An event rental firm wants a reception robot that it can send out every week: white and friendly, on wheels, with a head that turns and nods, two short arms without hands, and a touch screen on its chest. It greets people, answers questions and leads them across smooth indoor floors. Hired units get hard use. Children push the head, people haul on the arms, and crews roll the robot up van ramps. Plan on 2,000 a year.

It has to go through an 800 mm door opening, stay under 1.3 m tall and weigh less than 45 kg, so that two people can lift it. It should reach 0.7 m/s, climb a 1:12 ramp, cross 10 mm thresholds and run 8 hours on a charge. It must see a stage edge in time to stop from full speed, forwards or backwards. Someone leaning on the head with 40 N from any side mustn't tip it over, and a 50 N pull on the end of an arm must do no damage. The head should turn at least 50 degrees each way and nod through 20 in all; the arms should swing through at least 90. We need a stop button that works whatever the computer is doing.

The firm already owns 24 V charging docks: two contacts side by side, 30 mm apart, 185 mm above the floor with 10 mm of float, and an infrared beacon to steer by. It also stocks 9.6 inch touch modules (active area 206.8 x 129.2 mm, body 220 x 140), so use those. We're a small service-robot builder. We have no welding shop, and two fitters put each robot together with hand tools and an arbor press.

---

## What the floor and the visitors ask

I budget 35 kg, but the pieces and their wiring add up to near 41 kg, so I size for 41 kg (400 N).

- **Ramp:** 400 N x 0.083 = 33 N, or 1.3 N m at each of two 152 mm wheels.
- **Threshold:** a 75 mm castor under 10 mm needs 0.93 of its load as push. With an estimated 109 N on the front pair that is 101 N, or 3.85 N m a wheel.
- **Stopping:** from 0.7 m/s, at which the wheel drivers cap the speed, with 50 ms to react and 1.9 m/s² of braking, 0.035 + 0.129 = 0.164 m.
- **Energy:** 55 W for 8 hours is 440 Wh. At nine tenths of its capacity a 20 Ah pack gives 0.9 x 480 = 432 Wh, just short, so I take 25 Ah: 0.9 x 600 = 540 Wh, for about 0.8 kg more.

## Keeping two tyres on the floor

| Layout | At the brief's limits | Verdict |
|---|---|---|
| Driven wheels at the rear, castors in front | with the axle 170 behind the middle, the skirt sweeps a 970 mm circle on the spot | too wide for a stand |
| Driven wheels in the middle, fixed, four castors | the castors can bridge a dip and leave a driven wheel with no load | loses drive and brake |
| Driven wheels in the middle, each sprung, four castors | turns within a 650 mm circle with its arms down | chosen |

Each wheel, motor and brake sits in a milled carrier. The carrier slides on two 12 mm rods, 92 apart, in long ball bushes. Two springs of about 0.66 N/mm, pressed by 50 mm, give 66 N; the drive's own weight adds about 31 N. So a wheel bears 97 N, still about 83 N at the full 10 mm of droop, and 114 N at 13 mm of bump. Rubber sleeves end the travel.

The wheel overhangs its outer bearing by 38 mm. If the robot leans with 400 N on one wheel, the 12 mm shaft sees 15 N m, or 90 MPa, which C45 steel, with a yield of about 340 MPa, takes.

The prow stands about 155 ahead of the trailing castors' contacts. At the foot of a 1:12 ramp it needs 13 mm, and the floor of the tub is 20 mm up. It grounds on ramps steeper than about 1:8, as many van ramps are: I must ask the firm for its ramps' slope, and may have to raise the tub.

## A skeleton that runs without its skin

| Structure | Why it wins or loses |
|---|---|
| Load-bearing shells | head and arm loads go into plastic, and the robot can't be tested open |
| Folded steel box, 1.5 mm, 240 x 160 x 673 | about 6 kg |
| Steel base plate, four 20 x 20 aluminium posts, two sheet decks | posts 1.3 kg together; chosen |

A 4 mm base plate carries the battery low down. The pack stands 170 tall on a base of 144 x 88, because the castors swing close past its tray's corners. The lower deck holds the computer, converters and boards. The shoulder plate holds the arms, the neck and the chest's screws. The frame is screwed together, with clinch nuts or tapped holes in the sheet, because there is no welding. The arbor press must reach 205 mm in for the deck's middle nuts; if it can't, the sheet's supplier has to press them.

## Joints that people will force

A stiff gear train would take every push in its teeth. A weak motor would protect it but couldn't hold a pose. I put a friction clutch between drive and limb at each joint, and an absolute angle sensor beyond the clutch, so a slip is seen at once. A nut on disc springs sets the slipping torque. Hard stops lie 5 degrees past the range, or 3 at the tilt.

| Joint | Needs | Drive gives | Clutch slips at |
|---|---|---|---|
| Wheel | 3.85 N m on a threshold | 4.6 N m, 100 rpm | none |
| Pan | 0.3 N m (2.8 kg at 0.17 m, up to speed in 0.25 s) | 2.5 N m at the neck | 5 N m |
| Tilt | 0.6 N m (2.8 kg, 21 mm off the axis) | 3.5 N m | 3.5 N m |
| Shoulder | 0.6 N m (0.6 kg at 0.1 m) | 2.2 N m | 2.5 N m |

The head and arm masses are estimates.

The pan uses a 30-tooth brass pinion on a 120-tooth acetal gear, 75 mm between axes. The gear is screwed to a hollow sleeve in two thin 40 x 52 bearings. The range is only 60 degrees each way, so a slack loop of cable through the 28 mm bore replaces a slip ring. The tilt motor has a self-locking worm, so the head stays up without power.

Arms raised level don't reach ahead of the skirt: the shoulder is 35 behind the middle and the arm reaches 249 ahead of it, while the skirt reaches 316.

## Skin, seams and materials

The body is doubly curved and needs screw bosses, overlapping lips and sensor seats. Thermoformed sheet would need its bosses and lips bonded on. At 2,000 a year I mould them in, and split the body so that each shell draws off its core.

| Pieces | Material | Process and what it asks |
|---|---|---|
| Tub, body shells, neck collar and shroud, trim strips, head shells, arm halves and caps | ABS | injection moulded; walls mostly 2.5 to 3.5 mm, draft |
| Visor; arm tips | tinted PC; TPU | injection moulded |
| Sensor strip | acrylic | laser cut |
| Base plate, castor brackets, battery tray and straps, spring bridges, neck yoke | steel S235 | laser cut, bent where needed, zinc plated |
| Decks, head carrier, cheeks, screen clamp, speaker bracket | aluminium 5052-H32 | laser cut, bent where needed |
| Posts | aluminium 6063-T6 | sawn profile, tapped, drilled |
| Wheel carriers, tilt block | aluminium 6061-T6 | sawn, milled |
| Shoulder housings, tilt bearing holder, neck support and sleeve, gear hub, spacers | aluminium 6061-T6 | turned |
| Shafts, tilt pin | steel C45 | turned, blackened |
| Guide rods; springs | hardened shaft steel; spring steel | turned; coiled |
| Pan gear; pinion | acetal; brass C360 | turned, hobbed |
| Clutch plates, arm hubs | stainless 304 | laser cut, then broached or tapped |
| Circuit boards | FR4 | etched, populated |

Motors, wheels, castors, bearings, battery, computer, screen and sensors are bought.

## Seeing edges, stopping and wiring

Six infrared sensors in the base band look at the floor, four to the front and two to the rear. They see an edge at least 260 mm before the leading castors reach it. Eight ultrasonic sensors watch for people.

The stop button has two normally closed contacts in series. They cut the motor relays and the feed that holds the brakes off, without the computer. The brakes give 3 N m a wheel: 2 x 3 / 0.076 = 79 N, or 1.9 m/s².

Leads to the wheel drives hang free to follow the springing. Clips on the tub and posts keep sensor leads off tyres and castors.

## Building it and getting back in

1. Fit castors, battery, drivers and wheel drives to the base plate. The carriers act as jigs while the guide rods are tightened.
2. Add the posts, then the tub with its sensors.
3. Lower the loaded deck on to bolts through the posts, then screw on the shoulder plate with its drives.
4. Hang the side shells, the bonded front cover and the magnetic belly hatch.
5. Lower the finished head into the neck bearings and fit the gear from below.
6. Fit the arms and close the back.

Behind the hatch, a hand reaches the wheel drivers and the brake release levers.

## Verdicts and weak spots

| Target | Verdict |
|---|---|
| 800 mm door | met: about 640 wide with arms hanging |
| Under 1.3 m | met: 1,150, and about 1,165 with the head fully down |
| Under 45 kg | met by estimate, near 41; to be weighed |
| 0.7 m/s | met: the drives could reach 0.8, and are capped at 0.7 |
| 1:12 ramp | met: 1.3 of 4.6 N m |
| 10 mm threshold | met by calculation: 101 N against 135 N of grip at a friction of 0.7; the driven wheels need a friction of 0.57 to climb it themselves; to be tested |
| 8 hours | met by estimate: 0.9 x 600 Wh / 55 W = 9.8 h at nine tenths of the battery's capacity; the average draw is to be tested |
| Stop at an edge | met by calculation: 164 mm of 260; to be tested |
| 40 N on the head | to be tested: about 47 N fore and aft at 1.0 m up, but 41 at the crown; 75 sideways. If weighing doesn't confirm the centre of mass, it needs low ballast. 47 leaves too little for a child's sudden shove, but such a shove should only rock the robot until the tub's rim, backed by the base plate, lands on the floor at 16 degrees (0.28) or less. With the centre of mass an estimated 0.4 m up, it then takes 400 x (0.266 - 0.4 x 0.28) / 1.0 = 62 N; the test must include such shoves, and the rim must survive them |
| 50 N on an arm | not met yet sideways; to be tested against the stops. 50 N at 0.249 m is 12.5 N m. At a stop the M5 screw, 18 mm out, takes up to 690 N; its thread is still to be worked out. Sideways the disc springs' 500 N or so holds only 6.5 N m at the clutch's edge, so the hub would tip: it needs a wider seat before release |
| Head 50 degrees each way, nod 20 | met: 60, and 25 |
| Arms 90 degrees | met: 110 |
| Stop without the computer | met by the wiring plan: the button itself breaks the feed of relay coils and brakes; the power board's circuit isn't in the model yet |
| Dock and screen | met: contacts 30 apart, about 184 up; the whole active area shows |

Trade-offs I accept:

- Free wheels let the body lean. About 20 N sideways on the head lifts two castors, and it rights itself when released.
- On a slippery floor (friction 0.3) stopping from 0.8 m/s would take about 265 mm, more than the warning. So the wheel drivers cap the speed at 0.7 m/s: the driven tyres' grip of 0.3 x 194 N slows 41 kg at 1.42 m/s², and 0.035 + 0.49 / (2 x 1.42) = 0.21 m.
- A 20 mm sill stops the robot at its tub.
- The front cover comes off only after the head is lifted out.

design.py (build123d, millimetres) builds the pieces and their assembly, and ends with product, the parts list, where each made piece names the folder of its shop programs. Its other words: bodies: what moves as one, the first standing still; joins: how the copies of a body hold; joints: a tree, each at 0 in the pose drawn; stops: copies that meet at the end of a range; couples: gears, screws, belts and cables; rolls: how it runs on the floor; springs: their two ends; cables: drawn only; order: each copy with the way it comes from, and how far; show: about six seconds of the product at work; along: threaded on before the wire is fixed; yearly: how many are made in a year; spec: the ratings, loads, sizes and flows of such a product; drives: what moves each axis; tolerances: datums, sizes and fits that matter, by piece. Part 1 of 5:

FILE: design.py
"""Wheeled reception robot: two driven wheels, head pan and tilt, two flippers. It faces -y; its left is +x."""

import math
from functools import cache

from build123d import *


def sin(degrees):
    return math.sin(math.radians(degrees))


def cos(degrees):
    return math.cos(math.radians(degrees))


def ring_of(radius, count, start=0):
    return [(radius * cos(start + 360 * k / count), radius * sin(start + 360 * k / count)) for k in range(count)]


def corners_of(dx, dy, x=0, y=0):
    return [(x + i * dx, y + j * dy) for i in (1, -1) for j in (1, -1)]


# ---------------------------------------------------------------- outer form
WALL = 3  # mouldings
SKIN = 3.5  # the large body shells
COVE, SKIN_COVE, ROOT_COVE = 1.5, 2, 0.8  # inside corners: between walls, between those of the large shells, and at the roots of bosses
SEAM = 0.8  # gap between shells
BOND = 0.1  # glue line
LAP, LAP_T, LAP_GAP = 8, 1.8, 0.4  # lip on the side shells' edges: its reach under the next cover, its thickness and its play
LAP_COVE, LAP_RISE, LAP_SINK = 3, 1.2, 0.05  # radius behind the lip, the least height of its two radii, and how far they run into the wall
# Body, in level ellipses: height, half width, front, back.
BELL = [(20, 282, -283, 283), (100, 305, -306, 306), (170, 315, -316, 316), (240, 308, -314, 311), (320, 289, -305, 296), (400, 265, -293, 276),
        (480, 245, -283, 261), (560, 233, -275, 251), (680, 222, -262, 240), (800, 211, -244, 228), (930, 196, -224, 214)]
# Belly and chest, in arches: y and z of the crown, then x, y and z of the left foot.
FRONT = [(-306, 100, 104, -288, 100), (-316, 170, 104, -298, 170), (-314, 240, 105, -295, 240), (-305, 320, 104, -285, 320),
         (-293, 400, 109, -268, 400), (-282, 475, 122, -249, 470), (-268, 535, 139, -228, 522), (-243, 598, 159, -201, 580),
         (-203, 662, 179, -166, 640), (-156, 722, 197, -123, 688), (-100, 770, 208, -78, 733), (-35, 799, 212, -22, 778),
         (40, 815, 205, 40, 820), (110, 841, 180, 104, 857), (180, 883, 180, 178, 890), (255, 922, 180, 255, 919)]
# The seam outside the left strip, from the base band to the back of the collar: x, y, z.
RAIL = [(104, -290, 110), (104, -298, 175), (105, -295, 240), (104, -285, 320), (109, -269, 398), (122, -249, 470), (139, -228, 522), (159, -201, 580),
        (179, -166, 640), (197, -123, 688), (208, -78, 733), (212, -22, 778), (205, 40, 820), (180, 104, 857), (139, 158, 878), (75, 201, 894), (0, 216, 901)]
STRIP_W, COLLAR_W, STRIP_H, STRIP_EDGE = 27, 40, 4.6, 1.6  # silver strip: width at the foot and at the collar, height of its crown and its edges
BAND = [(272, 20), (292, 50), (305, 95), (311, 130), (314, 160)]  # base band: radius, height
BAND_TOP, TAB_H, TAB_TOP, TAB_FOOT = 130, 22, 56, 84  # its edge, and the raised tab on each side (half lengths)
DOOR_TOP = 447
HATCH = [(76.4, -300), (76.4, -40), (80, 5), (91, 80)]  # left edge of the belly hatch, beside the strip: x, and height over the deck
CHEST_HALF = 208.5  # a flat for the gate on the chest's edge, under the strip
BACK_W = 160  # half width of the back panel: a straight driver passes its opening to the chest's screws
LEAN = 41  # of the screen, from upright
SCREEN = Plane((0, -209.5, 675), (1, 0, 0), (0, -cos(LEAN), sin(LEAN)))  # the console's face
WINDOW_W, WINDOW_H = 208, 130  # round the active area of a 9.6 inch screen, 206.8 x 129.2
# Console, in levels under its face: depth, half width at the top and at the lip, top, lip, radius of the lip's corners.
CONSOLE = [(10, 123, 126, 85, -116, 60), (26, 131, 126, 93, -121, 66), (42, 144, 122, 106, -133, 78), (58, 159, 115, 121, -151, 90), (74, 174, 107, 136, -173, 100)]
BROW = Plane((0, -156, 748), (1, 0, 0), (0, -cos(10), sin(10)))  # face of the sensor strip
BROW_W, BROW_H, BROW_T, BROW_EYES, BROW_PORT = 164, 27, 2, (-22, 20, 42), (-46, 1)  # three lenses and a small port for the light sensor
HUMP = [(0, 90, 17), (22, 100, 23), (46, 112, 27), (72, 124, 28)]  # behind the sensor strip: depth, half width, height
RIM_COVE, HUMP_EDGE = 4, 2.5  # radii between the console's rim and its flank, and round the sensor strip's seat
HEAD_R, HEAD_UP, HEAD_DOWN, HEAD_NOD = 238, 130, 153, 17  # the head is round in plan; its seam leans nose down
HEAD_SEAM = 0.4  # each shell stops short of the seam's plane
TONGUE_T, TONGUE_H, TONGUE_PLAY, TONGUE_GAP = 1.3, 2.6, 0.2, 20  # half-lap inside the head's seam; its gap at the back clocks the shells
HEAD = Location((0, -8, 1008), (HEAD_NOD, 0, 0))
# Edge of the visor, left half: degrees round from the front, degrees up from the seam as seen from the head's centre.
VISOR = [(0, 37), (18, 36.3), (36, 33), (50, 27.5), (57.5, 22.5), (60.3, 16.5), (58.5, 9), (56, 3), (53, -1.2), (47, -2.7), (34, -3), (18, -3), (0, -2.8)]
VISOR_LAP, VISOR_RIM, VISOR_LIP_T, VISOR_LIP_TURN = 2.5, 1.6, 2.2, 46  # lips under both shells: degrees beyond and within the edge, thickness, degrees to each side
VISOR_FOOT = Plane((0, -HEAD_R, -20.5), z_dir=(0, -sin(1), cos(1)))  # the lower lip's edge, lowest at the gate
VISOR_RIBS, VISOR_RIB = (12, -12, 36, -36), [(222, -52), (233, -52), (233, -22), (229.6, -22), (229.5, -18), (228, -14), (223, -14)]  # behind the lower lip: turns; radius, height
HEAD_VENT, HEAD_VENTS = (9, 24), [(143, -52), (-143, -52)]  # an oval slot on each side of the neck
SHOULDER_RISE = 10  # the shoulder axes point up and out
SHOULDER = Location((235, 35, 670), (0, 90 - SHOULDER_RISE, 0))  # left pad: z out along the axis, x down
# Flipper: half of its outline from behind the pivot to the tip, and its levels as height off the seam and scale.
EGG = [(-78, 0), (-57, 57), (-4, 84), (74, 79), (162, 56), (238, 20), (246, 0)]
FLIPPER_OUT = [(0, 1), (12, 0.962), (23, 0.868), (33, 0.71), (40.5, 0.5), (45, 0.28), (46.7, 0.1)]
FLIPPER_IN = [(0, 1), (-6, 0.975), (-12, 0.9), (-18, 0.72)]
FLIPPER_WALL, FLIPPER_Z, TIP_FROM = 2.5, 21, 233  # wall, seam off the pad, start of the rubber tip
CAP_R, CAP_SEAT, CAP_HOLE, CAP_SKIRT = 28, 41, 25, 7  # pivot cap, its ledge, and radius and depth of the hole that it hooks into
POSE_RIGHT, POSE_LEFT = 64, 12
PAD_R = 38  # shoulder pad
NECK = [(755, -116, 112), (774, -95, 96), (793, -78, 82), (812, -67, 70), (831, -62, 62)]  # collar, in level circles: height, front, back
COLLAR_LAND = 1.1  # at its foot, in place of a feather edge
SHROUD_R, SHROUD_FLOOR, SHROUD_GAP = 115, -96, 4.5  # ball under the head, about the tilt axis
GRILLE_Z, GRILLE_PITCH = 512, 7.5  # top row of the speaker grille
NOTCH_Z, NOTCH_W, NOTCH_H = 439, 34, 14  # upper edge and size of the hatch's finger notch
SONAR_D, SONAR_Z, SONAR_TURNS = 20, 110, (0, 38, -38, 90, -90, 180)  # the last looks back
BELLY_SONAR = (165, -214, 468)
# Each sensor's flange lies on the flat floor of a dimple, which aims it, and a nut draws it down from inside
SONAR_THREAD, SONAR_L, SONAR_SEAT, SONAR_SINK, BELLY_SINK, SENSOR_PLAY = 16, 20, 23, 3, 1.5, 0.25
STRIP_PULL = Vector(0.4, -0.75, 0.5).normalized()

# ---------------------------------------------------------------- shop sizes
UP, MID, DOWN = ((Align.CENTER, Align.CENTER, z) for z in (Align.MIN, Align.CENTER, Align.MAX))
CLEAR = {3: 3.4, 4: 4.5, 5: 5.5, 6: 6.6}  # clearance holes
TAP_DRILL = {3: 2.5, 4: 3.3, 5: 4.2, 6: 5}
CLINCH_HOLE = {3: 4.2, 4: 5.4, 6: 8.7}  # for self-clinching nuts and standoffs
DRILL_POINT = 0.6  # of the radius, 118 degrees
BIG, SMALL = 4.2, 2.9  # thread-forming screws
LEAD = 0.5  # lead-in chamfers
SLIP = 0.02  # play of a reamed slip fit

# ---------------------------------------------------------------- base
FLOOR_Z = BAND[0][1]
PLATE_Z, PLATE_T, PLATE_R = 28, 4, 266
PLATE_TOP = PLATE_Z + PLATE_T
TUB_SCREWS = [(0, 170), (0, -170)] + corners_of(190, 92)
# The drop sensors look out and down from the band's flank, at the floor 440 from the middle. That is 260 or more ahead of the
# leading castors' contacts; from 0.7 m/s, with 50 ms to react and at 1.9 m/s2, the robot stops in 164
DROP_D, DROP_L, DROP_Z, DROP_TURNS = 12, 18, 56, (42, 15, -15, -42, 158, -158)
DROP_FLANGE, DROP_SEAT, DROP_SINK = 15, 17, 1
FINGER_TURNS = [side * turn for turn in (28, 52, 68, 112, 128, 142, 166) for side in (1, -1)]  # ribs of the tub that locate and back the skirt
FINGER = [(298, 70), (309, 70), (309, BAND_TOP), (307.6, BAND_TOP), (307.4, BAND_TOP + 7), (305, BAND_TOP + 11), (300, BAND_TOP + 11)]  # radius, height
# Self-adhesive clips on the tub's wall and on two posts keep the sensors' leads off the tyres and the castors.
CABLE_CLIP, CABLE_EYE, CABLE_EYE_Z, CABLE_EYE_SLIT = (12, 12, 1.2), (5.6, 3.2, 6), 6, 2  # foot; the eye's outside, bore and length
SONAR_CLIP_TURNS, DROP_CLIP_TURNS, DROP_LEAD = (150, 105, 75, 20, -20, -75), (31, -31, -172, 172), 92
POST_LEADS = {"base sonars": (84, 150), "front drop": (-80, 150), "rear drop": (76, 165)}  # y of each lead on its post, and the height of its clip
WHEEL_D, WHEEL_W, TRACK = 152, 50, 460
WELL_W, TUB_WELL_L, PLATE_WELL_L = WHEEL_W + 9, 138, 148  # openings for a wheel at full droop
CASTORS, TUB_CASTOR_WELL, PLATE_CASTOR_WELL = corners_of(119, 170), 123, 128  # their wheels swing out to the edge of the tub's floor
HAT_T, HAT_W, HAT_SPAN, HAT_FOOT, HAT_SCREW = 3, 66, 68, 26, 84  # castor bracket: half span over its legs, screw off its middle
BATTERY, BATTERY_Y = (144, 88, 170), 77  # tall, because the castors swing close past the tray's corners
TRAY_T, STRAP_W, STRAP_Y, STRAP_SCREW = 2, 20, 20, 88
PAD, PAD_GAP = (132, 18, 6), 4  # foam strips on battery and screen, and the gap that they are squeezed into
DRIVER, DRIVERS = (68, 68, 26), [(42, -78), (-42, -78)]  # brushless drivers
EAR, EAR_T = 7, 2  # a boxed module's screw lies so far beyond its ends

# ---------------------------------------------------------------- wheel and shoulder drives
# Both share one bearing stack, measured from the motor's seat: two 6201 (12 x 32 x 10), a DIN 472 circlip and a lip.
SHAFT_D, BEARING_D, BEARING_W, SLEEVE_L = 12, 32, 10, 8
STACK_L, LIP_T, LIP_D = 58, 3, 27
OUTER_BEARING = STACK_L - LIP_T - BEARING_W
INNER_BEARING = OUTER_BEARING - SLEEVE_L - BEARING_W
CLIP_Z, CLIP_SLOT = INNER_BEARING - 1.4, 1.3
COUPLING_D, COUPLING_FROM, SET_SCREW_Z = 20, 3, 11  # the shaft's head, bored for the motor's shaft
HUB_FROM = STACK_L - LIP_T + SLEEVE_L  # where the wheel or the clutch begins
HUB_L, KEY_Z, KEY_DEPTH, END_WASHER_T = 32, 73, 2.5, 3
WHEEL_MOTOR = dict(d=52, length=140, pilot=32, shaft=10)  # with its brake
MOTOR_KEY, MOTOR_KEY_Z, MOTOR_KEY_DEPTH, MOTOR_KEYWAY = (3, 14), 12, 1.8, 6.4  # key to DIN 6885 in the motor's shaft; the coupling's keyway reaches this radius
ARM_MOTOR = dict(d=36, length=108, pilot=22, shaft=8, flat=3)
MOTOR_OUT, MOTOR_FLANGE_T, BRAKE_SOCKET, BRAKE_LEVER = 20, 6, -98, -112
WHEEL_MOTOR_SCREWS, ARM_MOTOR_SCREWS = corners_of(31, 18), ring_of(14, 4, 45)
CARRIER_W, CARRIER_H, GUIDE_Y, GUIDE_D = 120, 52, 46, 12
BUSH_LIP, BUSH_LIP_D = 2, 14  # the floor of each ball bush's seat
DRIVE_X = TRACK / 2 - WHEEL_W / 2 - HUB_FROM
DRIVES = [Rot(0, 0, turn) * Plane((DRIVE_X, 0, WHEEL_D / 2), (0, 1, 0), (1, 0, 0)).location for turn in (0, 180)]
GUIDE_X, GUIDE_L, DROOP, BUMP = DRIVE_X + STACK_L / 2, 118, 10, 13  # the foot of a 1:12 ramp takes 7 of the droop, a threshold of 13 takes 8
BUFFER_D, BUFFER_BORE = 20, 11.5  # stretched over the guide
GUIDES = [(GUIDE_X, GUIDE_Y), (GUIDE_X, -GUIDE_Y), (-GUIDE_X, -GUIDE_Y), (-GUIDE_X, GUIDE_Y)]
CARRIER_FOOT, SPRING_SEAT = (WHEEL_D - CARRIER_H) / 2, (WHEEL_D + CARRIER_H) / 2
# Each drive wheel follows the floor on its own two springs; the four castors keep the body level.
SPRING_WIRE, SPRING_D, SPRING_COILS, SPRING_FREE, SPRING_L = 1.6, 26, 7, 98, PLATE_TOP + GUIDE_L - SPRING_SEAT
ARM_SEAT = -48  # the housing's foot, along the shoulder axis
ARM_BACK, ARM_FORWARD = 20, 90
ARM_MIDDLE = (ARM_FORWARD - ARM_BACK) / 2
HOUSING_D, HOUSING_FLANGE_D, FLANGE_T, HOUSING_SCREWS = 42, 62, 5, ring_of(25.5, 4, 45)
# A screw's head under the flipper's hub, beyond the clutch, runs in a gap of the housing's nose; it meets its ends 5 degrees past the range.
HOUSING_L, ARM_GAP_FLOOR, ARM_GAP_W, ARM_SWING, ARM_STOP = STACK_L + 8, STACK_L + 3.5, 8, (ARM_FORWARD + ARM_BACK) / 2 + 6, (0, -18)
CLUTCH_D, CLUTCH_T, LINING_T, ARM_HUB_T, ARM_HUB_D, CLUTCH_FLAT = 26, 3, 1.5, 3, 84, 5.1
CLUTCH_PLAY = 0.03  # of a plate's broached hole on its shaft's two flats: half a degree
CLUTCH_L, WASHER_T, NUT_ROOM = 2 * CLUTCH_T + 2 * LINING_T + ARM_HUB_T, 2, 13  # plates, linings and what they grip; washer; thread for the nut
# Disc springs in series: how many, and the height to which the nut presses each. The stacks give 1.5, 2.4 and 1.2, and the clutches slip at 2.5, 3.5 and 1.25 N m.
ARM_DISCS, TILT_DISCS, PAN_DISCS = (6, 1.1), (6, 0.95), (10, 1.23)
HEX_AF, HEX_DEPTH, HEX_PILOT = 5.05, 6, (5.2, 8)  # socket in each stud: a 5 mm key to ISO 2936 holds the shaft while the nut is set to the slipping torque
HUB_RING, HUB_BOSSES, HUB_RIB_T, HUB_RIB_END = 35, 6, 1.3, 100  # in the flipper, a ring wall ties the hub's bosses, and a gusset runs from each to the rim
ARM_HUB_SCREWS, FLIPPER_SCREWS = ring_of(HUB_RING, HUB_BOSSES, 30), [(-56, 0), (95, 42), (95, -42), (178, 0)]
# A Hall sensor reads each joint's angle from a magnet beyond its clutch. The chip lies at its origin, in a thin tongue; its screws and its socket lie along x.
ANGLE_W, ANGLE_T, ANGLE_NOSE, ANGLE_TAIL, ANGLE_SCREWS, ANGLE_SOCKET = 10, 3.2, 1.5, 49, [(34, 0), (41, 0)], (47, 0, 7)
ANGLE_TONGUE_L, ANGLE_TONGUE_W, ANGLE_TONGUE_T, ANGLE_GAP = 12, 6, 1, 1
RING_MAGNET, PIN_MAGNET = (58, 45, 4), (6, 3)  # outside, bore, height; diameter, height
ARM_MAGNET_Z = FLIPPER_IN[-1][0] + FLIPPER_WALL  # on the flipper's floor
ARM_ANGLE = Plane((HOUSING_D / 2 - ANGLE_TONGUE_T, 0, FLIPPER_Z - ARM_SEAT + ARM_MAGNET_Z + RING_MAGNET[2] / 2), (0, 0, -1), (1, 0, 0))  # on a flat of the shoulder housing, the tongue reaches into the magnet's bore
SHOULDERS = [SHOULDER, Pos(0, 2 * SHOULDER.position.Y, 0) * Rot(0, 0, 180) * SHOULDER]

# ---------------------------------------------------------------- frame
POSTS, POST_W, POST_LIP, SHEET_T = corners_of(120, 80), 20, 1.8, 3  # profile 20 x 20, slot 6
DECK_Z, TOP_Z = 380, 705  # undersides of the electronics deck and the shoulder plate
DECK_TOP, TOP_TOP = DECK_Z + SHEET_T, TOP_Z + SHEET_T
DECK_SCREW_Z, POST_L = DECK_Z - 40, TOP_Z - PLATE_TOP
POST_HOLE_D, TAB_L = 5.1, 50  # the deck's forked tabs rest on bolts through the posts
DRIVER_SLOTS = [(140, 112), (-140, 112)]  # in the deck, in line with the chest's lower screws
CABLE_HOLES, TOP_CABLE_HOLES, CABLE_HOLE_D = [(66, 30), (-66, 30)], [(0, 135), (-78, -48)], 46
PANEL_LEAN = 6  # the belly hatch and the back panel are drawn off at this rise
DOOR = Plane((0, -262, DECK_TOP), (1, 0, 0), (0, -cos(PANEL_LEAN), sin(PANEL_LEAN)))
BACK = Plane((0, 250, DECK_TOP), (-1, 0, 0), (0, cos(PANEL_LEAN), sin(PANEL_LEAN)))
PANEL_SCREWS, APRON_W, APRON_L = corners_of(46, 50, 0, -72), 60, 135  # on the deck's two aprons; the battery passes under the rear one on its side
BACK_TOP_SCREWS, BACK_TOP_SEAT = [(50, 418), (-50, 418)], -12
MAGNET_D, MAGNET_T, MAGNET_Z, MAGNETS = 8, 3, 8, corners_of(58, 136, 0, -100)  # pairs that meet at this height over the front apron, and hold the hatch
SERVICE_WINDOW, SERVICE_AT = (110, 76), (0, -184)  # behind the hatch: a hand reaches the wheel drivers and the brakes' release levers
GATE_TAB_W, GATE_TAB_Y = 14, -257  # on the foot of the belly frame's web, behind the band
FAN_Y = -72
VENT_ROWS = [FAN_Y + 10 * k for k in range(-3, 4)]
STOP_AT, SWITCH_AT, SOCKET_AT, BEACON_AT, DOCK_AT = (0, 275), (-36, 90), (36, 90), (0, -138), (0, -205)
DOCK_SPAN, DOCK_WASHER_T = 30, 1.6
SIDE_SEAT = -80  # the deck's side flanges, along the shoulder axis
SIDE_SCREWS = [(-22, -75, ARM_SEAT), (52, 22, ARM_SEAT), (298, -193, SIDE_SEAT), (298, 109, SIDE_SEAT)]
CHEST_SEAT, CHEST_SCREWS = -65, corners_of(140, 42, 0, 33)
SCREEN_BODY, SCREEN_BACK, SCREEN_SOCKETS, SCREEN_PADS = (220, 140, 9), -18, (0, 14), [(0, 39), (0, -39)]
CLAMP_SEAT, CLAMP_SCREWS = SCREEN_BACK - PAD_GAP, corners_of(70, 82, 0, -3)
CHEST_LEGS = (114, 152)  # the shoulder plate's two legs for the chest: clamp and screen come out backward between them
COMPUTER, COMPUTER_AT = (150, 90, 36), (0, -135)
CONVERTER, CONVERTERS = (56, 74, 28), [(-165, 0), (165, 0)]
AMPLIFIER, AMPLIFIER_AT = (64, 44, 20), (0, -32)
BOARD, BOARD_T, BOARD_INSET, BOARD_LIFT = (120, 90), 1.6, 5, 9
POWER_AT, CONTROLLER_AT = (-66, 150), (66, 150)
BOARD_HOLES = [(i * (BOARD[0] / 2 - BOARD_INSET), j * (BOARD[1] / 2 - BOARD_INSET)) for i in (1, 0, -1) for j in (1, -1)]
POWER_PLUGS = {"battery": (-38, -32), "left wheel": (12, -32), "right wheel": (27, -32), "joint converter": (42, -32),
               "charge": (-45, 35), "dock": (-34, 35), "switch": (-22, 35), "stop": (14, 35), "logic converter": (29, 35), "link": (55, 13), "brakes": (42.5, 7.5)}
CONTROLLER_PLUGS = {"right shoulder": (-39, 35), "pan": (-17, 35), "tilt": (17, 35), "left shoulder": (39, 35), "drive": (-52, 14), "logic": (-53, -3), "wheels": (54, -12), "computer": (54, 3),
                    "link": (-2, 24.5), "beacon": (54, 17), "right eye": (-44, -36), "left eye": (-33, -36), "fan": (-22, -36), "rear drop": (-10.5, -36), "front drop": (12, -36),
                    "base sonars": (26, -36), "belly sonars": (40, -36)}
CONTROLLER_PLUGS |= {f"{name} angle": (CONTROLLER_PLUGS[name][0], 41.5) for name in ("right shoulder", "pan", "tilt", "left shoulder")}
SPEAKER_LEAN, SPEAKER_BOX, SPEAKER_FEET = 13, (74, 74, 32), [(40, -213), (-40, -213)]
SPEAKER = Plane((0, -233.5, 488), (1, 0, 0), (0, -cos(SPEAKER_LEAN), sin(SPEAKER_LEAN)))  # the bracket's face, square to the grille
SPEAKER_EARS, SPEAKER_FOAM = [(46, 0), (-46, 0)], (70, 56, 10)  # the foam ring seals the box to the chest, round the grille

# ---------------------------------------------------------------- neck and head
PAN_RANGE, TILT_UP, TILT_DOWN = 60, 15, 10
PAN_OVERRUN, TILT_OVERRUN = 5, 3  # from the end of the range to the hard stop
MODULE, BACKLASH, GEAR_TEETH, PINION_TEETH, GEAR_W = 1, 0.14, 120, 30, 8
GEAR_SPAN = MODULE * (GEAR_TEETH + PINION_TEETH) / 2
THIN_D, THIN_OD, THIN_W, THIN_SPACER = 40, 52, 7, 30  # two 6808 thin bearings
PAN_STACK = 2 * THIN_W + THIN_SPACER
SUPPORT_D, SUPPORT_FLANGE_D, SUPPORT_SCREWS = 60, 84, ring_of(36, 4)
DOWEL_D, DOWEL_L, DOWELS = 4, 8, ring_of(36, 3, 30)[:2]  # reamed through support and plate together, in the jig that reams for the pan motor's boss: they hold the gears' span
PAN_FROM, PAN_SCREW_Z, PAN_SOCKET, PAN_CLUTCH = 6.5, 11.5, 22, 15  # on the pinion's shaft, from the pan motor's face
PAN_CLUTCH_L, PINION_SEAT_D = 2 * CLUTCH_T + 2 * LINING_T + GEAR_W, 11.95
GEAR_Z, GEAR_SCREWS = TOP_TOP - PAN_CLUTCH - CLUTCH_T - LINING_T - GEAR_W, ring_of(17, 4, 45)
NECK_BORE, NECK_D, NECK_FOOT, NECK_TOP = 28, 44, GEAR_Z + 6, 846
PAN_STOP_Z, PAN_STOP_SEAT, PAN_STOP_D = TOP_TOP + 53, 21.4, 10  # a screw's head on the sleeve runs in a gap of the support's rim
PAN_MOTOR = Location((0, GEAR_SPAN, TOP_TOP), (180, 0, 0))
PAN_ANGLE = Rot(0, 0, -45) * Location((RING_MAGNET[0] / 2 + ANGLE_GAP + ANGLE_NOSE, 0, TOP_Z - BOARD_LIFT), (180, 0, 0))  # on standoffs under the shoulder plate, at the rim of the gear hub's magnet
PAN_MAGNET_Z = PAN_ANGLE.position.Z - (ANGLE_TONGUE_T + RING_MAGNET[2]) / 2
YOKE_SCREWS, SHROUD_SCREWS, YOKE_HOLE_D = ring_of(18, 4, 45), [(10, 26), (-10, -26)], 22
TILT_Z, YOKE_HALF, YOKE_W, CHEEK_X = 930, 52, 64, 77  # inside faces of the yoke and of the head's cheeks
TILT_ANGLE = Plane((-YOKE_HALF, 0, TILT_Z), (0, 0, -1), (1, 0, 0)).location * Rot(0, 0, -15)  # inside the yoke, at the tilt pin's end; turned away from the stop's nut
TILT_MOTOR_SIZE, TILT_MOTOR_OUT, TILT_MOTOR_SCREWS = dict(shaft=8, flat=3), 15, corners_of(24, 15, -11, 0)
TILT_FLANGE_D, TILT_SCREWS, HOLDER_SCREWS = 44, ring_of(17.5, 3, 180), ring_of(17, 3, 90)
BLOCK, BLOCK_X, BLOCK_LIP_D, TILT_BEARING_W = (60, 40, 17), -10, 28, 7  # on the motor's screws: it holds a 6804 (20 x 32 x 7) round the tilt shaft
TILT_IN_HEAD = (HEAD.inverse() * Pos(0, 0, TILT_Z)).position
TILT_STOP_R, TILT_STOP_D, TILT_STOP_L = 45, 12, 25  # a post on each side of the yoke runs in an arc slot of the cheek
TILT_STOP_TURN, TILT_SWING = HEAD_NOD + (TILT_DOWN - TILT_UP) / 2, (TILT_DOWN + TILT_UP) / 2 + TILT_OVERRUN
CARRIER_Z, CHEEK_HALF, CHEEK_FLANGE = 18, 90, 26
CHEEK_SCREWS = [(y, 16) for y in (-75, 0, 75)]  # along the cheek's flange, and out from its corner
HEAD_SCREWS = [(193, -78), (-193, -78), (134, 159), (-134, 159)]
EYE_TURN, EYE_OFF, EYE_Z, EYE_BOARD = 28, 148, 53, (100, 56)
EYE_HOLES = corners_of(EYE_BOARD[0] / 2 - BOARD_INSET, EYE_BOARD[1] / 2 - BOARD_INSET - 2)
EYES = [Rot(0, 0, turn) * Plane((0, -EYE_OFF, EYE_Z), (1, 0, 0), (0, -1, 0)).location for turn in (EYE_TURN, -EYE_TURN)]
MIC_Y, MIC_Z, MIC_SCREWS, MIC_PORTS = 45, 108, ring_of(30, 3, 90), ring_of(20, 4, 45)
MIC_H, MIC_FOAM, MIC_GAP = 3, (8, 2.6, 3), 2.1  # a moulded tube from each port squeezes a foam ring on its microphone to this gap

# ---------------------------------------------------------------- catalogue sizes of bought units
# Swivel apparatus castor with a top plate
CASTOR_D = 75  # wheel diameter
CASTOR_W = 25  # tread width
CASTOR_H = 100  # total height, floor to plate top
CASTOR_PL = 60  # plate length
CASTOR_PW = 60  # plate width
CASTOR_PT = 2  # plate thickness
CASTOR_HX = 48  # bolt holes apart, along the plate's length
CASTOR_HY = 48  # bolt holes apart, along its width
CASTOR_HOLE = 6.2  # bolt hole
CASTOR_OFF = 24  # axle behind the swivel axis
CASTOR_HUB = 29  # hub length, between the fork's legs
CASTOR_AXLE = 6  # axle bolt
CASTOR_T = 2  # fork sheet thickness
CASTOR_RACE = 44  # diameter of the swivel bearing
CASTOR_RH = 8  # height of the swivel bearing
# Spur gear motor for the pan
PAN_D = 37  # gearbox diameter
PAN_GEARS = 26.5  # gearbox length
PAN_CAN = 34.5  # motor diameter
PAN_CAN_L = 30.8  # motor length behind the gearbox
PAN_OFF = 7  # shaft from the gearbox's middle
PAN_SHAFT = 6  # shaft diameter
PAN_FLAT = 5.5  # shaft over its flat
PAN_SHAFT_L = 21  # shaft's end from the front
PAN_FLAT_L = 12  # length of the flat
PAN_BOSS = 12  # boss round the shaft, diameter
PAN_BOSS_H = 6  # boss height
PAN_RING = 31  # circle of the six M3 threads, diameter
PAN_ENCODER = 13  # length of the encoder, 0 without
# Fan
FAN_S = 60  # side of the square frame
FAN_T = 15  # depth of the frame
FAN_P = 50  # pitch of the four screw holes
FAN_HOLE = 4.3  # screw hole
FAN_FL = 7.5  # thickness of each of the two flanges
FAN_BORE = 57  # air duct's inner diameter
FAN_HUB = 29  # rotor hub's diameter
FAN_BLADES = 7  # blades
FAN_ARMS = 3  # struts that hold the motor
FAN_ARM = 2.4  # depth of the struts
FAN_WIRE = 1.2  # diameter of a lead
# Bore circlip, DIN 472
CLIP_T = 1.2  # ring thickness
CLIP_LUG = 5.4  # height of the lugs, across the ring
CLIP_B = 3.2  # ring's width opposite the gap
CLIP_HOLE = 2.5  # plier holes
CLIP_GROOVE = 33.7  # groove diameter
CLIP_GAP = 6.6  # gap between the lugs, fitted
# Linear ball bush, long
BUSH_OD = 21  # housing bore
BUSH_L = 57  # length
# Parallel key, DIN 6885
KEY_B = 4  # width and height
KEY_L = 16  # length over the round ends
KEY_CHAMFER = 0.2  # chamfer of the long edges
# Disc spring, DIN 2093
DISC_OD = 20  # outside
DISC_ID = 10.2  # inside
DISC_T = 0.8  # thickness
DISC_L0 = 1.35  # height, unloaded
DISC_H0 = 0.55  # height of the cone, travel to flat


# ---------------------------------------------------------------- bodies that the shells are cut from
def pick(shape, point):
    """The solid that lies nearest to a point."""
    return min(shape.solids(), key=lambda solid: solid.distance_to(point))


def largest(shape):
    return max(shape.solids(), key=lambda solid: solid.volume)


def slab(x0, x1, y0, y1, z0, z1):
    return Solid.make_box(x1 - x0, y1 - y0, z1 - z0, Plane((x0, y0, z0)))


def skin_of(solid):
    return max(solid.faces(), key=lambda face: face.area * (face.geom_type != GeomType.PLANE))


def edges_at(shape, plane):
    """The edges that lie in a plane."""
    return [edge for edge in shape.edges() if all(abs(plane.to_local_coords(edge @ t).Z) < 0.01 for t in (0, 0.3, 0.6, 1))]


@cache
def bell(wall=0):
    return Solid.make_loft([Wire([Edge.make_ellipse((back - front) / 2 - wall, half - wall, Plane((0, (front + back) / 2, z), (0, -1, 0), (0, 0, 1)))])
                            for z, half, front, back in BELL])


@cache
def front_face():
    """Belly and chest as one sheet, which runs on past the seam."""
    arches = []
    for y, z, x, foot_y, foot_z in FRONT:
        crown, reach = Vector(0, y, z), (x + 45) / x
        sag = Vector(0, foot_y - y, foot_z - z) * reach ** 2
        arches.append(Wire([Edge.make_bezier(crown + sag - Vector(x * reach, 0, 0), crown - sag, crown + sag + Vector(x * reach, 0, 0))]))
    return Shell.make_loft(arches).face()


def front_normal(point):
    normal = front_face().normal_at(point)
    return normal if normal.dot(SCREEN.z_dir) > 0 else -normal


def under_front(lift=0, way=SCREEN.z_dir):
    """All that lies behind the belly and chest, lifted by so much."""
    return Solid.extrude(front_face().moved(Pos(Vector(way) * lift)), SCREEN.z_dir * -420)


@cache
def rail():
    return Edge.make_spline([Vector(p) for p in RAIL] + [Vector(-x, y, z) for x, y, z in RAIL[-2::-1]])


@cache
def mitre():
    """A thin ribbon along the seam that parts the front panels from the side shells."""
    sections = []
    for k in range(49):
        at, along = rail() @ (k / 48), rail() % (k / 48)
        out = skin_of(bell()).normal_at(at) + front_normal(at)
        out = (out - along * out.dot(along)).normalized()
        sections.append(Wire.make_rect(40, SEAM, Plane(at - out * 4, out, along)))
    return Solid.make_loft(sections)


def rounded_outline(plane, corners):
    """A polygon whose corners (x, y, radius) are rounded."""
    edges, ends = [], []
    for before, (x, y, radius), after in zip(corners[-1:] + corners, corners, corners[1:] + corners):
        corner = Vector(x, y)
        a, b = (Vector(*before[:2]) - corner).normalized(), (Vector(*after[:2]) - corner).normalized()
        half = a.get_angle(b) / 2
        middle = corner + (a + b).normalized() * radius * (1 / sin(half) - 1)
        ends.append((corner + a * radius * cos(half) / sin(half), middle, corner + b * radius * cos(half) / sin(half)))
    for arc, following in zip(ends, ends[1:] + ends):
        edges += [Edge.make_three_point_arc(*arc), Edge.make_line(arc[2], following[0])]
    return plane * Wire(edges)


def console(wall=0):
    """The screen's surround: a rounded rim on a flank that flares into the chest."""
    def level(depth, inset, high, low, top, lip, r):
        corner = top / 4 - inset
        return rounded_outline(SCREEN.offset(-depth), [(inset - low, lip + inset, r - inset), (low - inset, lip + inset, r - inset), (high - inset, top - inset, corner), (inset - high, top - inset, corner)])

    rim, *first = CONSOLE[0]
    edge = Solid.make_loft([level(rim - (rim - wall) * cos(turn) / cos(12), rim - (rim - wall) * sin(turn), *first) for turn in (12, 38, 64, 90)])
    body = (edge + Solid.make_loft([level(depth + wall * (depth - rim) / 64, wall, *sizes) for depth, *sizes in CONSOLE])).solid()
    return body if wall else body.fillet(RIM_COVE, edges_at(body, SCREEN.offset(-rim))).solid()


def hump(wall=0):
    """The swell behind the sensor strip, which runs back into the chest."""
    sections = []
    for depth, half, top in HUMP:
        half, top, radius = half - wall, top - wall, 16 + depth / 2 - wall
        sections.append(rounded_outline(BROW.offset(-depth - wall), [(-half - 14, -42, 3), (half + 14, -42, 3), (half - 8, top, radius), (8 - half, top, radius)]))
    body = Solid.make_loft(sections)
    return body.fillet(COVE if wall else HUMP_EDGE, edges_at(body, BROW.offset(-wall))).solid()


@cache
def strip_bead():
    """The left strip's crowned section, swept beside the seam and sunk into the front panels."""
    sections = []
    for k in range(27):
        t = k / 50
        at, along = rail() @ t, rail() % t
        inward = front_normal(at).cross(along).normalized()
        width = STRIP_W + (COLLAR_W - STRIP_W) * min(max(t - 0.24, 0) / 0.16, 1)
        a, b = (front_face().closest_points(at + inward * s)[0] for s in (1.2, 1.2 + width))
        across = (b - a).normalized()
        up = (STRIP_PULL - across * STRIP_PULL.dot(across)).normalized()
        rise = STRIP_PULL / STRIP_PULL.dot(front_normal((a + b) / 2))
        foot_a, foot_b, top_a, top_b = a - rise * 4 - across, b - rise * 4 + across, a + rise * STRIP_EDGE + across * 0.3, b + rise * STRIP_EDGE - across * 0.3
        crown = Edge.make_bezier(top_a, (a + b) / 2 + up / up.dot(front_normal((a + b) / 2)) * (2 * STRIP_H - STRIP_EDGE), top_b)
        sections.append(Wire([crown, Edge.make_line(top_b, foot_b), Edge.make_line(foot_b, foot_a), Edge.make_line(foot_a, top_a)]))
    return Solid.make_loft(sections)


def head_half(height, wall=0):
    """The head's upper (height > 0) or lower half: a dome that leaves the seam with two and a half degrees of draft."""
    r, h = HEAD_R - wall, height - math.copysign(wall, height)
    with BuildPart() as dome:
        with BuildSketch(Plane.XZ):
            with BuildLine():
                Bezier((r, 0), (r - 0.025 * abs(h), 0.56 * h), (0.55 * r, h), (0, h))
                Polyline((0, h), (0, 0), (r, 0))
            make_face()
        revolve(axis=Axis.Z)
    return dome.part.rotate(Axis.Z, 90)


def visor_ways(grow):
    """From the head's centre to the points of the visor's outline, widened by so many degrees."""
    edge = [(turn + grow * turn / 57, rise + grow * (rise - 17) / 20) for turn, rise in VISOR + [(-turn, rise) for turn, rise in VISOR[-2:0:-1]]]
    return [Vector(sin(turn), -cos(turn), sin(rise) / cos(rise)) / cos(turn) for turn, rise in edge]


def visor_cone(grow=0):
    return Solid.make_loft([Wire([Edge.make_spline([way * depth for way in visor_ways(grow)], periodic=True)]) for depth in (40, 260)], ruled=True)


def visor_sector(low=-60, high=160):
    """The part of the head's front in which the visor has lips."""
    half = 300 * sin(VISOR_LIP_TURN) / cos(VISOR_LIP_TURN)
    return Solid.extrude(Face(Wire.make_polygon([(0, 0, low), (-half, -300, low), (half, -300, low)])), (0, 0, high - low))


def visor_field():
    """The clear field within the visor's rim, drawn back along y with draft."""
    inner = whole_head(SKIN)
    edge = [min((point for point, _ in inner.find_intersection_points(Axis((0, 0, 0), way))), key=lambda point: point.Y) for way in visor_ways(-VISOR_RIM)]
    return Solid.make_loft([Wire([Edge.make_spline([Vector(p.X, y, p.Z + (y - p.Y) * (p.Z - EYE_Z) / 2000) for p in edge], periodic=True)]) for y in (-HEAD_R, -60)], ruled=True)


@cache
def flipper_body(outer, wall=0):
    """The outer or inner half of a flipper, solid: its tip lies along +x and its seam at z = 0."""
    levels = FLIPPER_OUT if outer else FLIPPER_IN
    outline = [Vector(x, y) for x, y in EGG + [(x, -y) for x, y in EGG[-2:0:-1]]]
    normals = [(after - before).normalized().cross(Vector(0, 0, 1)) for before, after in zip(outline[-1:] + outline, outline[1:] + outline)]
    outline, squeeze = [point + normal * wall for point, normal in zip(outline, normals)], 1 - wall / abs(levels[-1][0])
    steps = [0, 1, 2, 3.3, 4.7, 6, 6.6, 7.2, 8.5, 9.9, 11.2, 12.2, 13.2]
    return Solid.make_loft([Wire([Edge.make_spline([point * size + Vector(0, 0, height * squeeze) for point in outline], periodic=True, parameters=steps)]) for height, size in levels])


def neck_flare(wall=0):
    return Solid.make_loft([Wire.make_circle((back - front) / 2 - wall, Plane((0, (front + back) / 2, z), (0, 1, 0), (0, 0, 1))) for z, front, back in NECK])


def band(wall=0):
    """The base band with its prow, solid."""
    with BuildPart() as body:
        with BuildSketch(Plane.YZ):
            with BuildLine():
                side = Spline(*[(r - wall * (0.6 if z == FLOOR_Z else 1.05), max(z, FLOOR_Z + wall)) for r, z in BAND])
                Polyline(side @ 1, (0, BAND[-1][1]), (0, FLOOR_Z + wall), side @ 0)
            make_face()
        revolve(axis=Axis.Z)
        add(Solid.make_loft([rounded_outline(Plane.XY.offset(z), [(0, tip + wall * 1.3, 12 - wall), (half - wall * 1.6, -230, 2), (wall * 1.6 - half, -230, 2)])
                             for z, tip, half in ((FLOOR_Z + wall, -304, 95), (125, -308, 104))], ruled=True))
        fillet(body.edges(Select.NEW), COVE + wall)
    return body.part


def side_tab(x, grow):
    """The outline of the band's raised tab, across x."""
    foot, top, high = TAB_FOOT + grow + 14, TAB_TOP + grow, BAND_TOP + TAB_H + grow
    return Wire.make_polygon([(x, -foot, BAND_TOP - 11), (x, foot, BAND_TOP - 11), (x, top, high), (x, -top, high)])


def back_wedge(grow=0):
    """What the back panel takes of the body: it narrows inward, for draft."""
    return Solid.make_loft([Wire.make_rect(2 * (BACK_W + grow + z / 25), 1400, BACK.offset(z)) for z in (-140, 60)], ruled=True)


def hatch_bay(grow=0, floor=-20):
    """The room between the strips, about the front apron: it narrows inward, for draft."""
    return Solid.make_loft([Wire.make_polygon(mirrored([(x + grow + (z - 25) / 18, y) for x, y in HATCH])).moved(Pos(0, 0, z)) for z in (floor, 60)], ruled=True)


def cove(start, way, side, wall, normal, radius):
    """The arc that leads from a line, which runs that way and looks to that side, into a wall with that normal."""
    radius = max(radius, LAP_RISE / (1 - side.dot(normal)))
    centre = start + side * radius
    centre += way * (radius - LAP_SINK - (centre - wall).dot(normal)) / way.dot(normal)
    return Edge.make_three_point_arc(*(centre - toward.normalized() * radius for toward in (side, side + normal, normal)))


def lap(shell, first, last):
    """A drafted lip between two points of the left shell's inner edge. It reaches along the mould's pull, under the next cover, and has a radius on each side of its root."""
    edge = min(shell.edges(), key=lambda edge: edge.distance_to(first) + edge.distance_to(last))
    rim, skin = sorted((face for face in shell.faces() if edge in face.edges()), key=lambda face: face.area)
    start, end = (edge.param_at_point(edge.closest_points(point)[0]) for point in (first, last))
    sections = []
    for share in (k / 60 for k in range(61)):
        t = start + (end - start) * share
        at, along = edge @ t, (edge % t) * math.copysign(1, end - start)
        down = Vector(0, 0, 1).cross(along).normalized()
        down *= math.copysign(1, down.dot(skin.normal_at(at)))
        out = (Vector(0, 0, 1) + along * (share - 0.5) / 5).normalized()
        tips, roots, heart = [], [], at
        for wall, deep, side, radius in ((rim, 0, -1, SKIN_COVE), (skin, LAP_T, 1, LAP_COVE)):
            way = out + down * side / 40
            tips.append(at + down * (LAP_GAP + deep) - way * LAP)
            foot = at
            for _ in range(3):  # the wall is curved
                normal = (out * wall.normal_at(foot).dot(out) + down * wall.normal_at(foot).dot(down)).normalized()
                arc = cove(tips[-1], way, (down * side - out / 40).normalized(), foot, normal, radius)
                foot = wall.closest_points(arc @ 1)[0]
            roots.append(arc)
            heart -= normal * SKIN / 2
        sections.append(Wire([Edge.make_line(tips[1], tips[0]), Edge.make_line(tips[0], roots[0] @ 0), roots[0], Edge.make_line(roots[0] @ 1, heart),
                              Edge.make_line(heart, roots[1] @ 1), roots[1], Edge.make_line(roots[1] @ 0, tips[1])]))
    return Solid.make_loft(sections)


def side_laps(shell):
    """One under the front cover, up to the shoulder plate, and one under the back panel."""
    inner = lambda at, way: Plane(SHOULDER).to_local_coords(max((point for point, _ in skin_of(bell(SKIN)).find_intersection_points(Axis(at, way))), key=way.dot))
    front = [inner(at, skin_of(bell()).normal_at(at) + front_normal(at)) for at in (rail() @ (1 / 48), rail() @ (13 / 48))]
    back = [inner(BACK.from_local_coords((-BACK_W - SEAM, y, 0)), BACK.z_dir + Vector(1 / 25, 0, 0)) for y in (-230, 470)]
    return [lap(shell, *front), lap(shell, *back)]


def below_door_top(lift=0):
    return Solid.make_box(800, 800, 500, Plane((-400, -285, DOOR_TOP + lift), (1, 0, 0), (0, sin(8), cos(8)))).moved(Pos(Vector(0, -100 * cos(8), 100 * sin(8)) - Vector(0, sin(8), cos(8)) * 500))


def on_bell(plane, x, y):
    """How far the body's skin lies out along a plane's normal at x, y."""
    hits = skin_of(bell()).find_intersection_points(Axis(plane.from_local_coords((x, y, 0)), plane.z_dir))
    return max(plane.to_local_coords(point).Z for point, _ in hits)


# ---------------------------------------------------------------- features that many pieces share
def into(frame, shape):
    """A shape of the robot's frame, as the piece that is placed at frame sees it."""
    return shape.moved((frame.location if isinstance(frame, Plane) else frame).inverse())


def holes(plane, d, points, depth=None):
    """Holes through a sheet that lies on the plane, or blind ones of that depth under it."""
    with Locations(plane):
        with Locations(*points):
            Cylinder(d / 2, depth or 10, align=DOWN if depth else MID, mode=Mode.SUBTRACT)


def tapped(plane, d, points, thread, drilled):
    """Blind threads under the plane, with their core holes and drill points."""
    core = TAP_DRILL[d] / 2
    hole = turned([(0, 0), (d / 2, 0), (d / 2, -thread), (core, -thread), (core, -drilled), (0, -drilled - core * DRILL_POINT)])
    with Locations(plane):
        with Locations(*points):
            add(hole, mode=Mode.SUBTRACT)


def turned(profile):
    """A solid of revolution about z from (radius, z) corners."""
    return Solid.revolve(Face(Wire.make_polygon([(r, 0, z) for r, z in profile])), 360, Axis.Z)


def boss(length, screw, gussets=False):
    """A drafted screw boss that rises from its seat at z = 0 into the wall; pilot hole 0.8 d."""
    r, pilot, deep = screw * 0.95, screw * 0.4, min(length - 1, screw * 8.5)
    post = Solid.make_cone(r, r + length / 110, length)
    if gussets:
        post = post.fuse(*[Solid.make_loft([Wire.make_rect(2 * r - 2, 1.4, Plane((0, 0, 2), way)), Wire.make_rect(2 * r + length / 2, 1.4 + length / 50, Plane((0, 0, length), way))], ruled=True) for way in ((1, 0, 0), (0, 1, 0))])
    return post.cut(Solid.make_cone(pilot, pilot - deep / 110, deep))


def taper(r, length, start=0, draft=1):
    """A cone of radius r at z = start that widens upward by its draft."""
    return Solid.make_cone(r, r + length * sin(draft), length, Plane.XY.offset(start))


def cup(r, length, cove, start=0, draft=1):
    """A cutter for a drafted pocket whose floor, at z = start, has a round corner."""
    cone = taper(r, length, start, draft)
    return cone.fillet(cove, edges_at(cone, Plane.XY.offset(start))).solid()


def window(width, height, radius, low, high):
    """A cutter for an opening that the core forms: it has its size at z = high and widens downward."""
    return Solid.make_loft([rounded_outline(Plane.XY.offset(z), [(x * (width / 2 + more), y * (height / 2 + more), radius + more) for x, y in ((-1, -1), (1, -1), (1, 1), (-1, 1))])
                            for z, more in ((low, (high - low) / 50), (high, 0))], ruled=True)


def flange(sheet, a, b, angle, length, t):
    """Bends a flange up (angle > 0) or down from the sheet that lies on a plane, at an inner radius of one thickness.
    a to b is the sharp outside corner, with the sheet on its left. Gives the flange's plane: y runs out from that corner's middle."""
    a, b = sheet.from_local_coords(a), sheet.from_local_coords(b)
    along, up, width = (b - a).normalized(), sheet.z_dir, (b - a).length
    out, back = along.cross(up), 2 * t * math.tan(math.radians(abs(angle) / 2))
    start = a - out * back
    add(Solid.make_box(back, width, t, Plane(start, out, up)), mode=Mode.SUBTRACT)
    edge = Face(Wire.make_polygon([start, start + along * width, start + along * width + up * t, start + up * t]))
    add(Solid.revolve(edge, abs(angle), Axis(start + up * (2 * t if angle > 0 else -t), -along if angle > 0 else along)))
    normal = up * cos(angle) - out * sin(angle)
    plane = Plane((a + b) / 2 + (up - normal) * (t if angle < 0 else 0), -along, normal)
    add(Solid.make_box(width, length - back, t, Plane(plane.from_local_coords((-width / 2, back, 0)), -along, normal)))
    return plane


def mirrored(half):
    """A whole outline from its +x half, which runs from front to back."""
    return half + [(-x, y) for x, y in half[::-1] if x]


def spur_outline(teeth):
    """Involute teeth of the neck's module, 20 degrees; a tooth stands on +x."""
    pitch = MODULE * teeth / 2
    base, tip, root = pitch * cos(20), pitch + MODULE, pitch - 1.25 * MODULE
    involute = lambda r: math.tan(math.acos(base / r)) - math.acos(base / r)
    half = lambda r: math.degrees((math.pi * MODULE / 2 - BACKLASH) / (2 * pitch) + involute(pitch) - involute(max(r, base)))
    edges = []
    for k in range(teeth):
        at = lambda r, side, k=k: Vector(r * cos(360 * k / teeth + side * half(r)), r * sin(360 * k / teeth + side * half(r)))
        edges += [Edge.make_three_point_arc(at(root, -1), at(pitch, -1), at(tip, -1)), Edge.make_line(at(tip, -1), at(tip, 1)),
                  Edge.make_three_point_arc(at(tip, 1), at(pitch, 1), at(root, 1)), Edge.make_line(at(root, 1), at(root, -1, k + 1))]
    return Face(Wire(edges))


# ---------------------------------------------------------------- mouldings
# Each is its outside less its room; bosses and towers are taken out of the room.
def over(points, z, flip=False):
    return [Location((x, y, z), (180 * flip, 0, 0)) for x, y in points]

def sonar_places():
    """Their seats lean by a degree, for draft."""
    radius = band().find_intersection_points(Axis((0, 0, SONAR_Z), (1, 0, 0)))[-1][0].X
    return [Rot(0, 0, turn) * Plane((0, SONAR_SINK - abs(radius), SONAR_Z), (1, 0, 0), (0, -cos(1), -sin(1))).location for turn in SONAR_TURNS]


def drop_places():
    at, normal = max(band().find_intersection_points(Axis((0, 0, DROP_Z), (1, 0, 0))), key=lambda hit: hit[0].X)
    return [Rot(0, 0, turn - 90) * Plane(at - normal * DROP_SINK, (0, 1, 0), normal).location for turn in DROP_TURNS]


def clip_places(z, turns):
    """On the tub's wall, looking in; x runs toward the smaller turns. A clip's tape fills the wall's hollow."""
    at, normal = max(band(WALL).find_intersection_points(Axis((0, 0, z), (1, 0, 0))), key=lambda hit: hit[0].X)
    return [Rot(0, 0, turn - 90) * Plane(at - normal * 1.5 * BOND, (0, -1, 0), -normal).location for turn in turns]


def dimple(d, wall=0):
    """A sensor's seat, or with a wall its back. Its flank is so shallow that it draws aslant."""
    return Solid.make_cone(d / 2, d / 2 + 16, 4, Plane.XY.offset(-wall))


def arch(d, wall=0):
    """The same in an upright wall: it runs out downward, the way that the mould opens."""
    return Solid.make_loft([rounded_outline(Plane.XY.offset(z - wall), [(-r - 2, -d, 1), (r + 2, -d, 1), (r, r, r - 0.5), (-r, r, r - 0.5)])
                            for z in (0, 8) for r in [d / 2 + 0.6 * wall + z / 2]], ruled=True)


def band_seats(wall=0):
    return [place * arch(SONAR_SEAT, wall) for place in sonar_places()] + [place * dimple(DROP_SEAT, wall) for place in drop_places()]


def radial_ribs(outline, t, turns):
    """Ribs from an outline of radius and height, at degrees round from the front. They are t thick at the top, and drafted."""
    top = max(z for _, z in outline)
    sides = [Wire.make_polygon([(r, side * (t / 2 + (top - z) / 100), z) for r, z in outline]) for side in (1, -1)]
    return [Solid.make_loft(sides, ruled=True).rotate(Axis.Z, turn - 90) for turn in turns]


def skirt_fingers():
    """Ribs on the tub's wall that stand up inside the skirt, with a lead-in."""
    return radial_ribs(FINGER, 1.6, FINGER_TURNS)


def belly_sonar(side=1):
    point = skin_of(bell()).closest_points(BELLY_SONAR)[0]
    normal = skin_of(bell()).normal_at(point)
    point -= normal * BELLY_SINK
    return Plane((side * point.X, point.Y, point.Z), z_dir=(side * normal.X, normal.Y, normal.Z)).location


def base_tub_outside():
    with BuildPart() as body:
        add(band())
        fillet(edges_at(body.part, Plane.XY.offset(FLOOR_Z)), COVE + WALL)
        add(band_seats(), mode=Mode.SUBTRACT)
        with Locations(*over(TUB_SCREWS, PLATE_Z - WALL, flip=True)):
            add(cup(7, 8, COVE, draft=15), mode=Mode.SUBTRACT)
    return body.part


def base_tub_moulding():
    with BuildPart() as room:
        add(band(WALL))
        with Locations(*over(TUB_SCREWS, PLATE_Z, flip=True)):
            add(taper(9.3, 8, draft=15), mode=Mode.SUBTRACT)
        fillet(edges_at(room.part, Plane.XY.offset(FLOOR_Z + WALL)), COVE)
        add(band_seats(WALL), mode=Mode.SUBTRACT)
        add(skirt_fingers(), mode=Mode.SUBTRACT)
    with BuildPart() as above:
        add(slab(-330, 330, -330, 330, BAND_TOP, 200))
        add(Solid.extrude(Face(side_tab(-340, 0)), (680, 0, 0)), mode=Mode.SUBTRACT)
        add(skirt_fingers(), mode=Mode.SUBTRACT)
    with BuildPart() as tub:
        add(base_tub_outside())
        add(room.part, mode=Mode.SUBTRACT)
        add(above.part, mode=Mode.SUBTRACT)
        for points, d in ((CASTORS, TUB_CASTOR_WELL), (TUB_SCREWS, CLEAR[5])):  # openings in the floor, with play round the screws
            with Locations(*over(points, FLOOR_Z - 1)):
                add(taper(d / 2, 10), mode=Mode.SUBTRACT)
        with Locations(*over([(TRACK / 2, 0), (-TRACK / 2, 0)], FLOOR_Z, flip=True)):
            add(window(WELL_W, TUB_WELL_L, 6, -6, 1), mode=Mode.SUBTRACT)
    return tub.part


def make_base_tub():
    with BuildPart() as tub:
        add(base_tub_moulding())
        with Locations(*sonar_places()):
            Cylinder((SONAR_THREAD + SENSOR_PLAY) / 2, 10, mode=Mode.SUBTRACT)
        with Locations(*drop_places()):
            Cylinder((DROP_D + SENSOR_PLAY) / 2, 10, mode=Mode.SUBTRACT)
    return tub.part


def side_shell_outside():
    with BuildPart() as body:
        add(into(SHOULDER, bell()))
        add(into(SHOULDER, belly_sonar() * dimple(SONAR_SEAT)), mode=Mode.SUBTRACT)
        with Locations((0, 0, -45)):
            Cone(PAD_R + 9, PAD_R, 45, align=UP)
        fillet(body.edges(Select.NEW), SKIN_COVE)
    return body.part


def side_shell_moulding():
    with BuildPart() as room:
        add(into(SHOULDER, bell(SKIN)))
        add(into(SHOULDER, belly_sonar() * dimple(SONAR_SEAT, SKIN)), mode=Mode.SUBTRACT)
        with Locations((0, 0, -45)):
            Cone(PAD_R + 9 - SKIN, PAD_R + 0.7 - SKIN, 45 - SKIN, align=UP)
        fillet(edges_at(room.part, Plane.XY.offset(-SKIN)), SKIN_COVE)
        with Locations(*SIDE_SCREWS):
            add(boss(46, BIG, gussets=True), mode=Mode.SUBTRACT)
    with BuildPart() as shell:
        add(side_shell_outside())
        add(room.part, mode=Mode.SUBTRACT)
        add(into(SHOULDER, slab(60, 400, -400, 400, BAND_TOP - 15, 1000)), mode=Mode.INTERSECT)
        add(into(SHOULDER, back_wedge(SEAM)), mode=Mode.SUBTRACT)
        add(into(SHOULDER, Solid.make_cone(BAND[3][0] + 100, BAND[3][0] - 100, 40, Plane.XY.offset(BAND_TOP + SEAM - 20))), mode=Mode.SUBTRACT)  # the lower edge rises inward, for draft
        add(into(SHOULDER, Solid.make_loft([side_tab(280, SEAM + 1.2), side_tab(330, SEAM - 0.4)], ruled=True)), mode=Mode.SUBTRACT)
        add(into(SHOULDER, mitre()), mode=Mode.SUBTRACT)
        add(taper(HOUSING_D / 2 + 1.5, 8, -6, draft=-2), mode=Mode.SUBTRACT)
    bare = pick(shell.part, (0, PAD_R - 5, 0))
    return bare.fuse(*side_laps(bare)).solid()


@cache
def make_side_shell_left():
    with BuildPart() as shell:
        add(side_shell_moulding())
        with Locations(SHOULDER.inverse() * belly_sonar()):
            Cylinder((SONAR_THREAD + SENSOR_PLAY) / 2, 10, mode=Mode.SUBTRACT)
    return shell.part


def make_side_shell_right():
    return mirror(make_side_shell_left(), about=Plane.XZ)


@cache
def back_pads():
    """Flat seats on the back panel for stop button, switch, charge socket, beacon receiver and dock contacts: x, y, height, radius"""
    return [(x, y, round(on_bell(BACK, x, y)) + 4, r) for (x, y), r in ((STOP_AT, 26), (SWITCH_AT, 18), (SOCKET_AT, 18), (BEACON_AT, 14), (DOCK_AT, 32))]
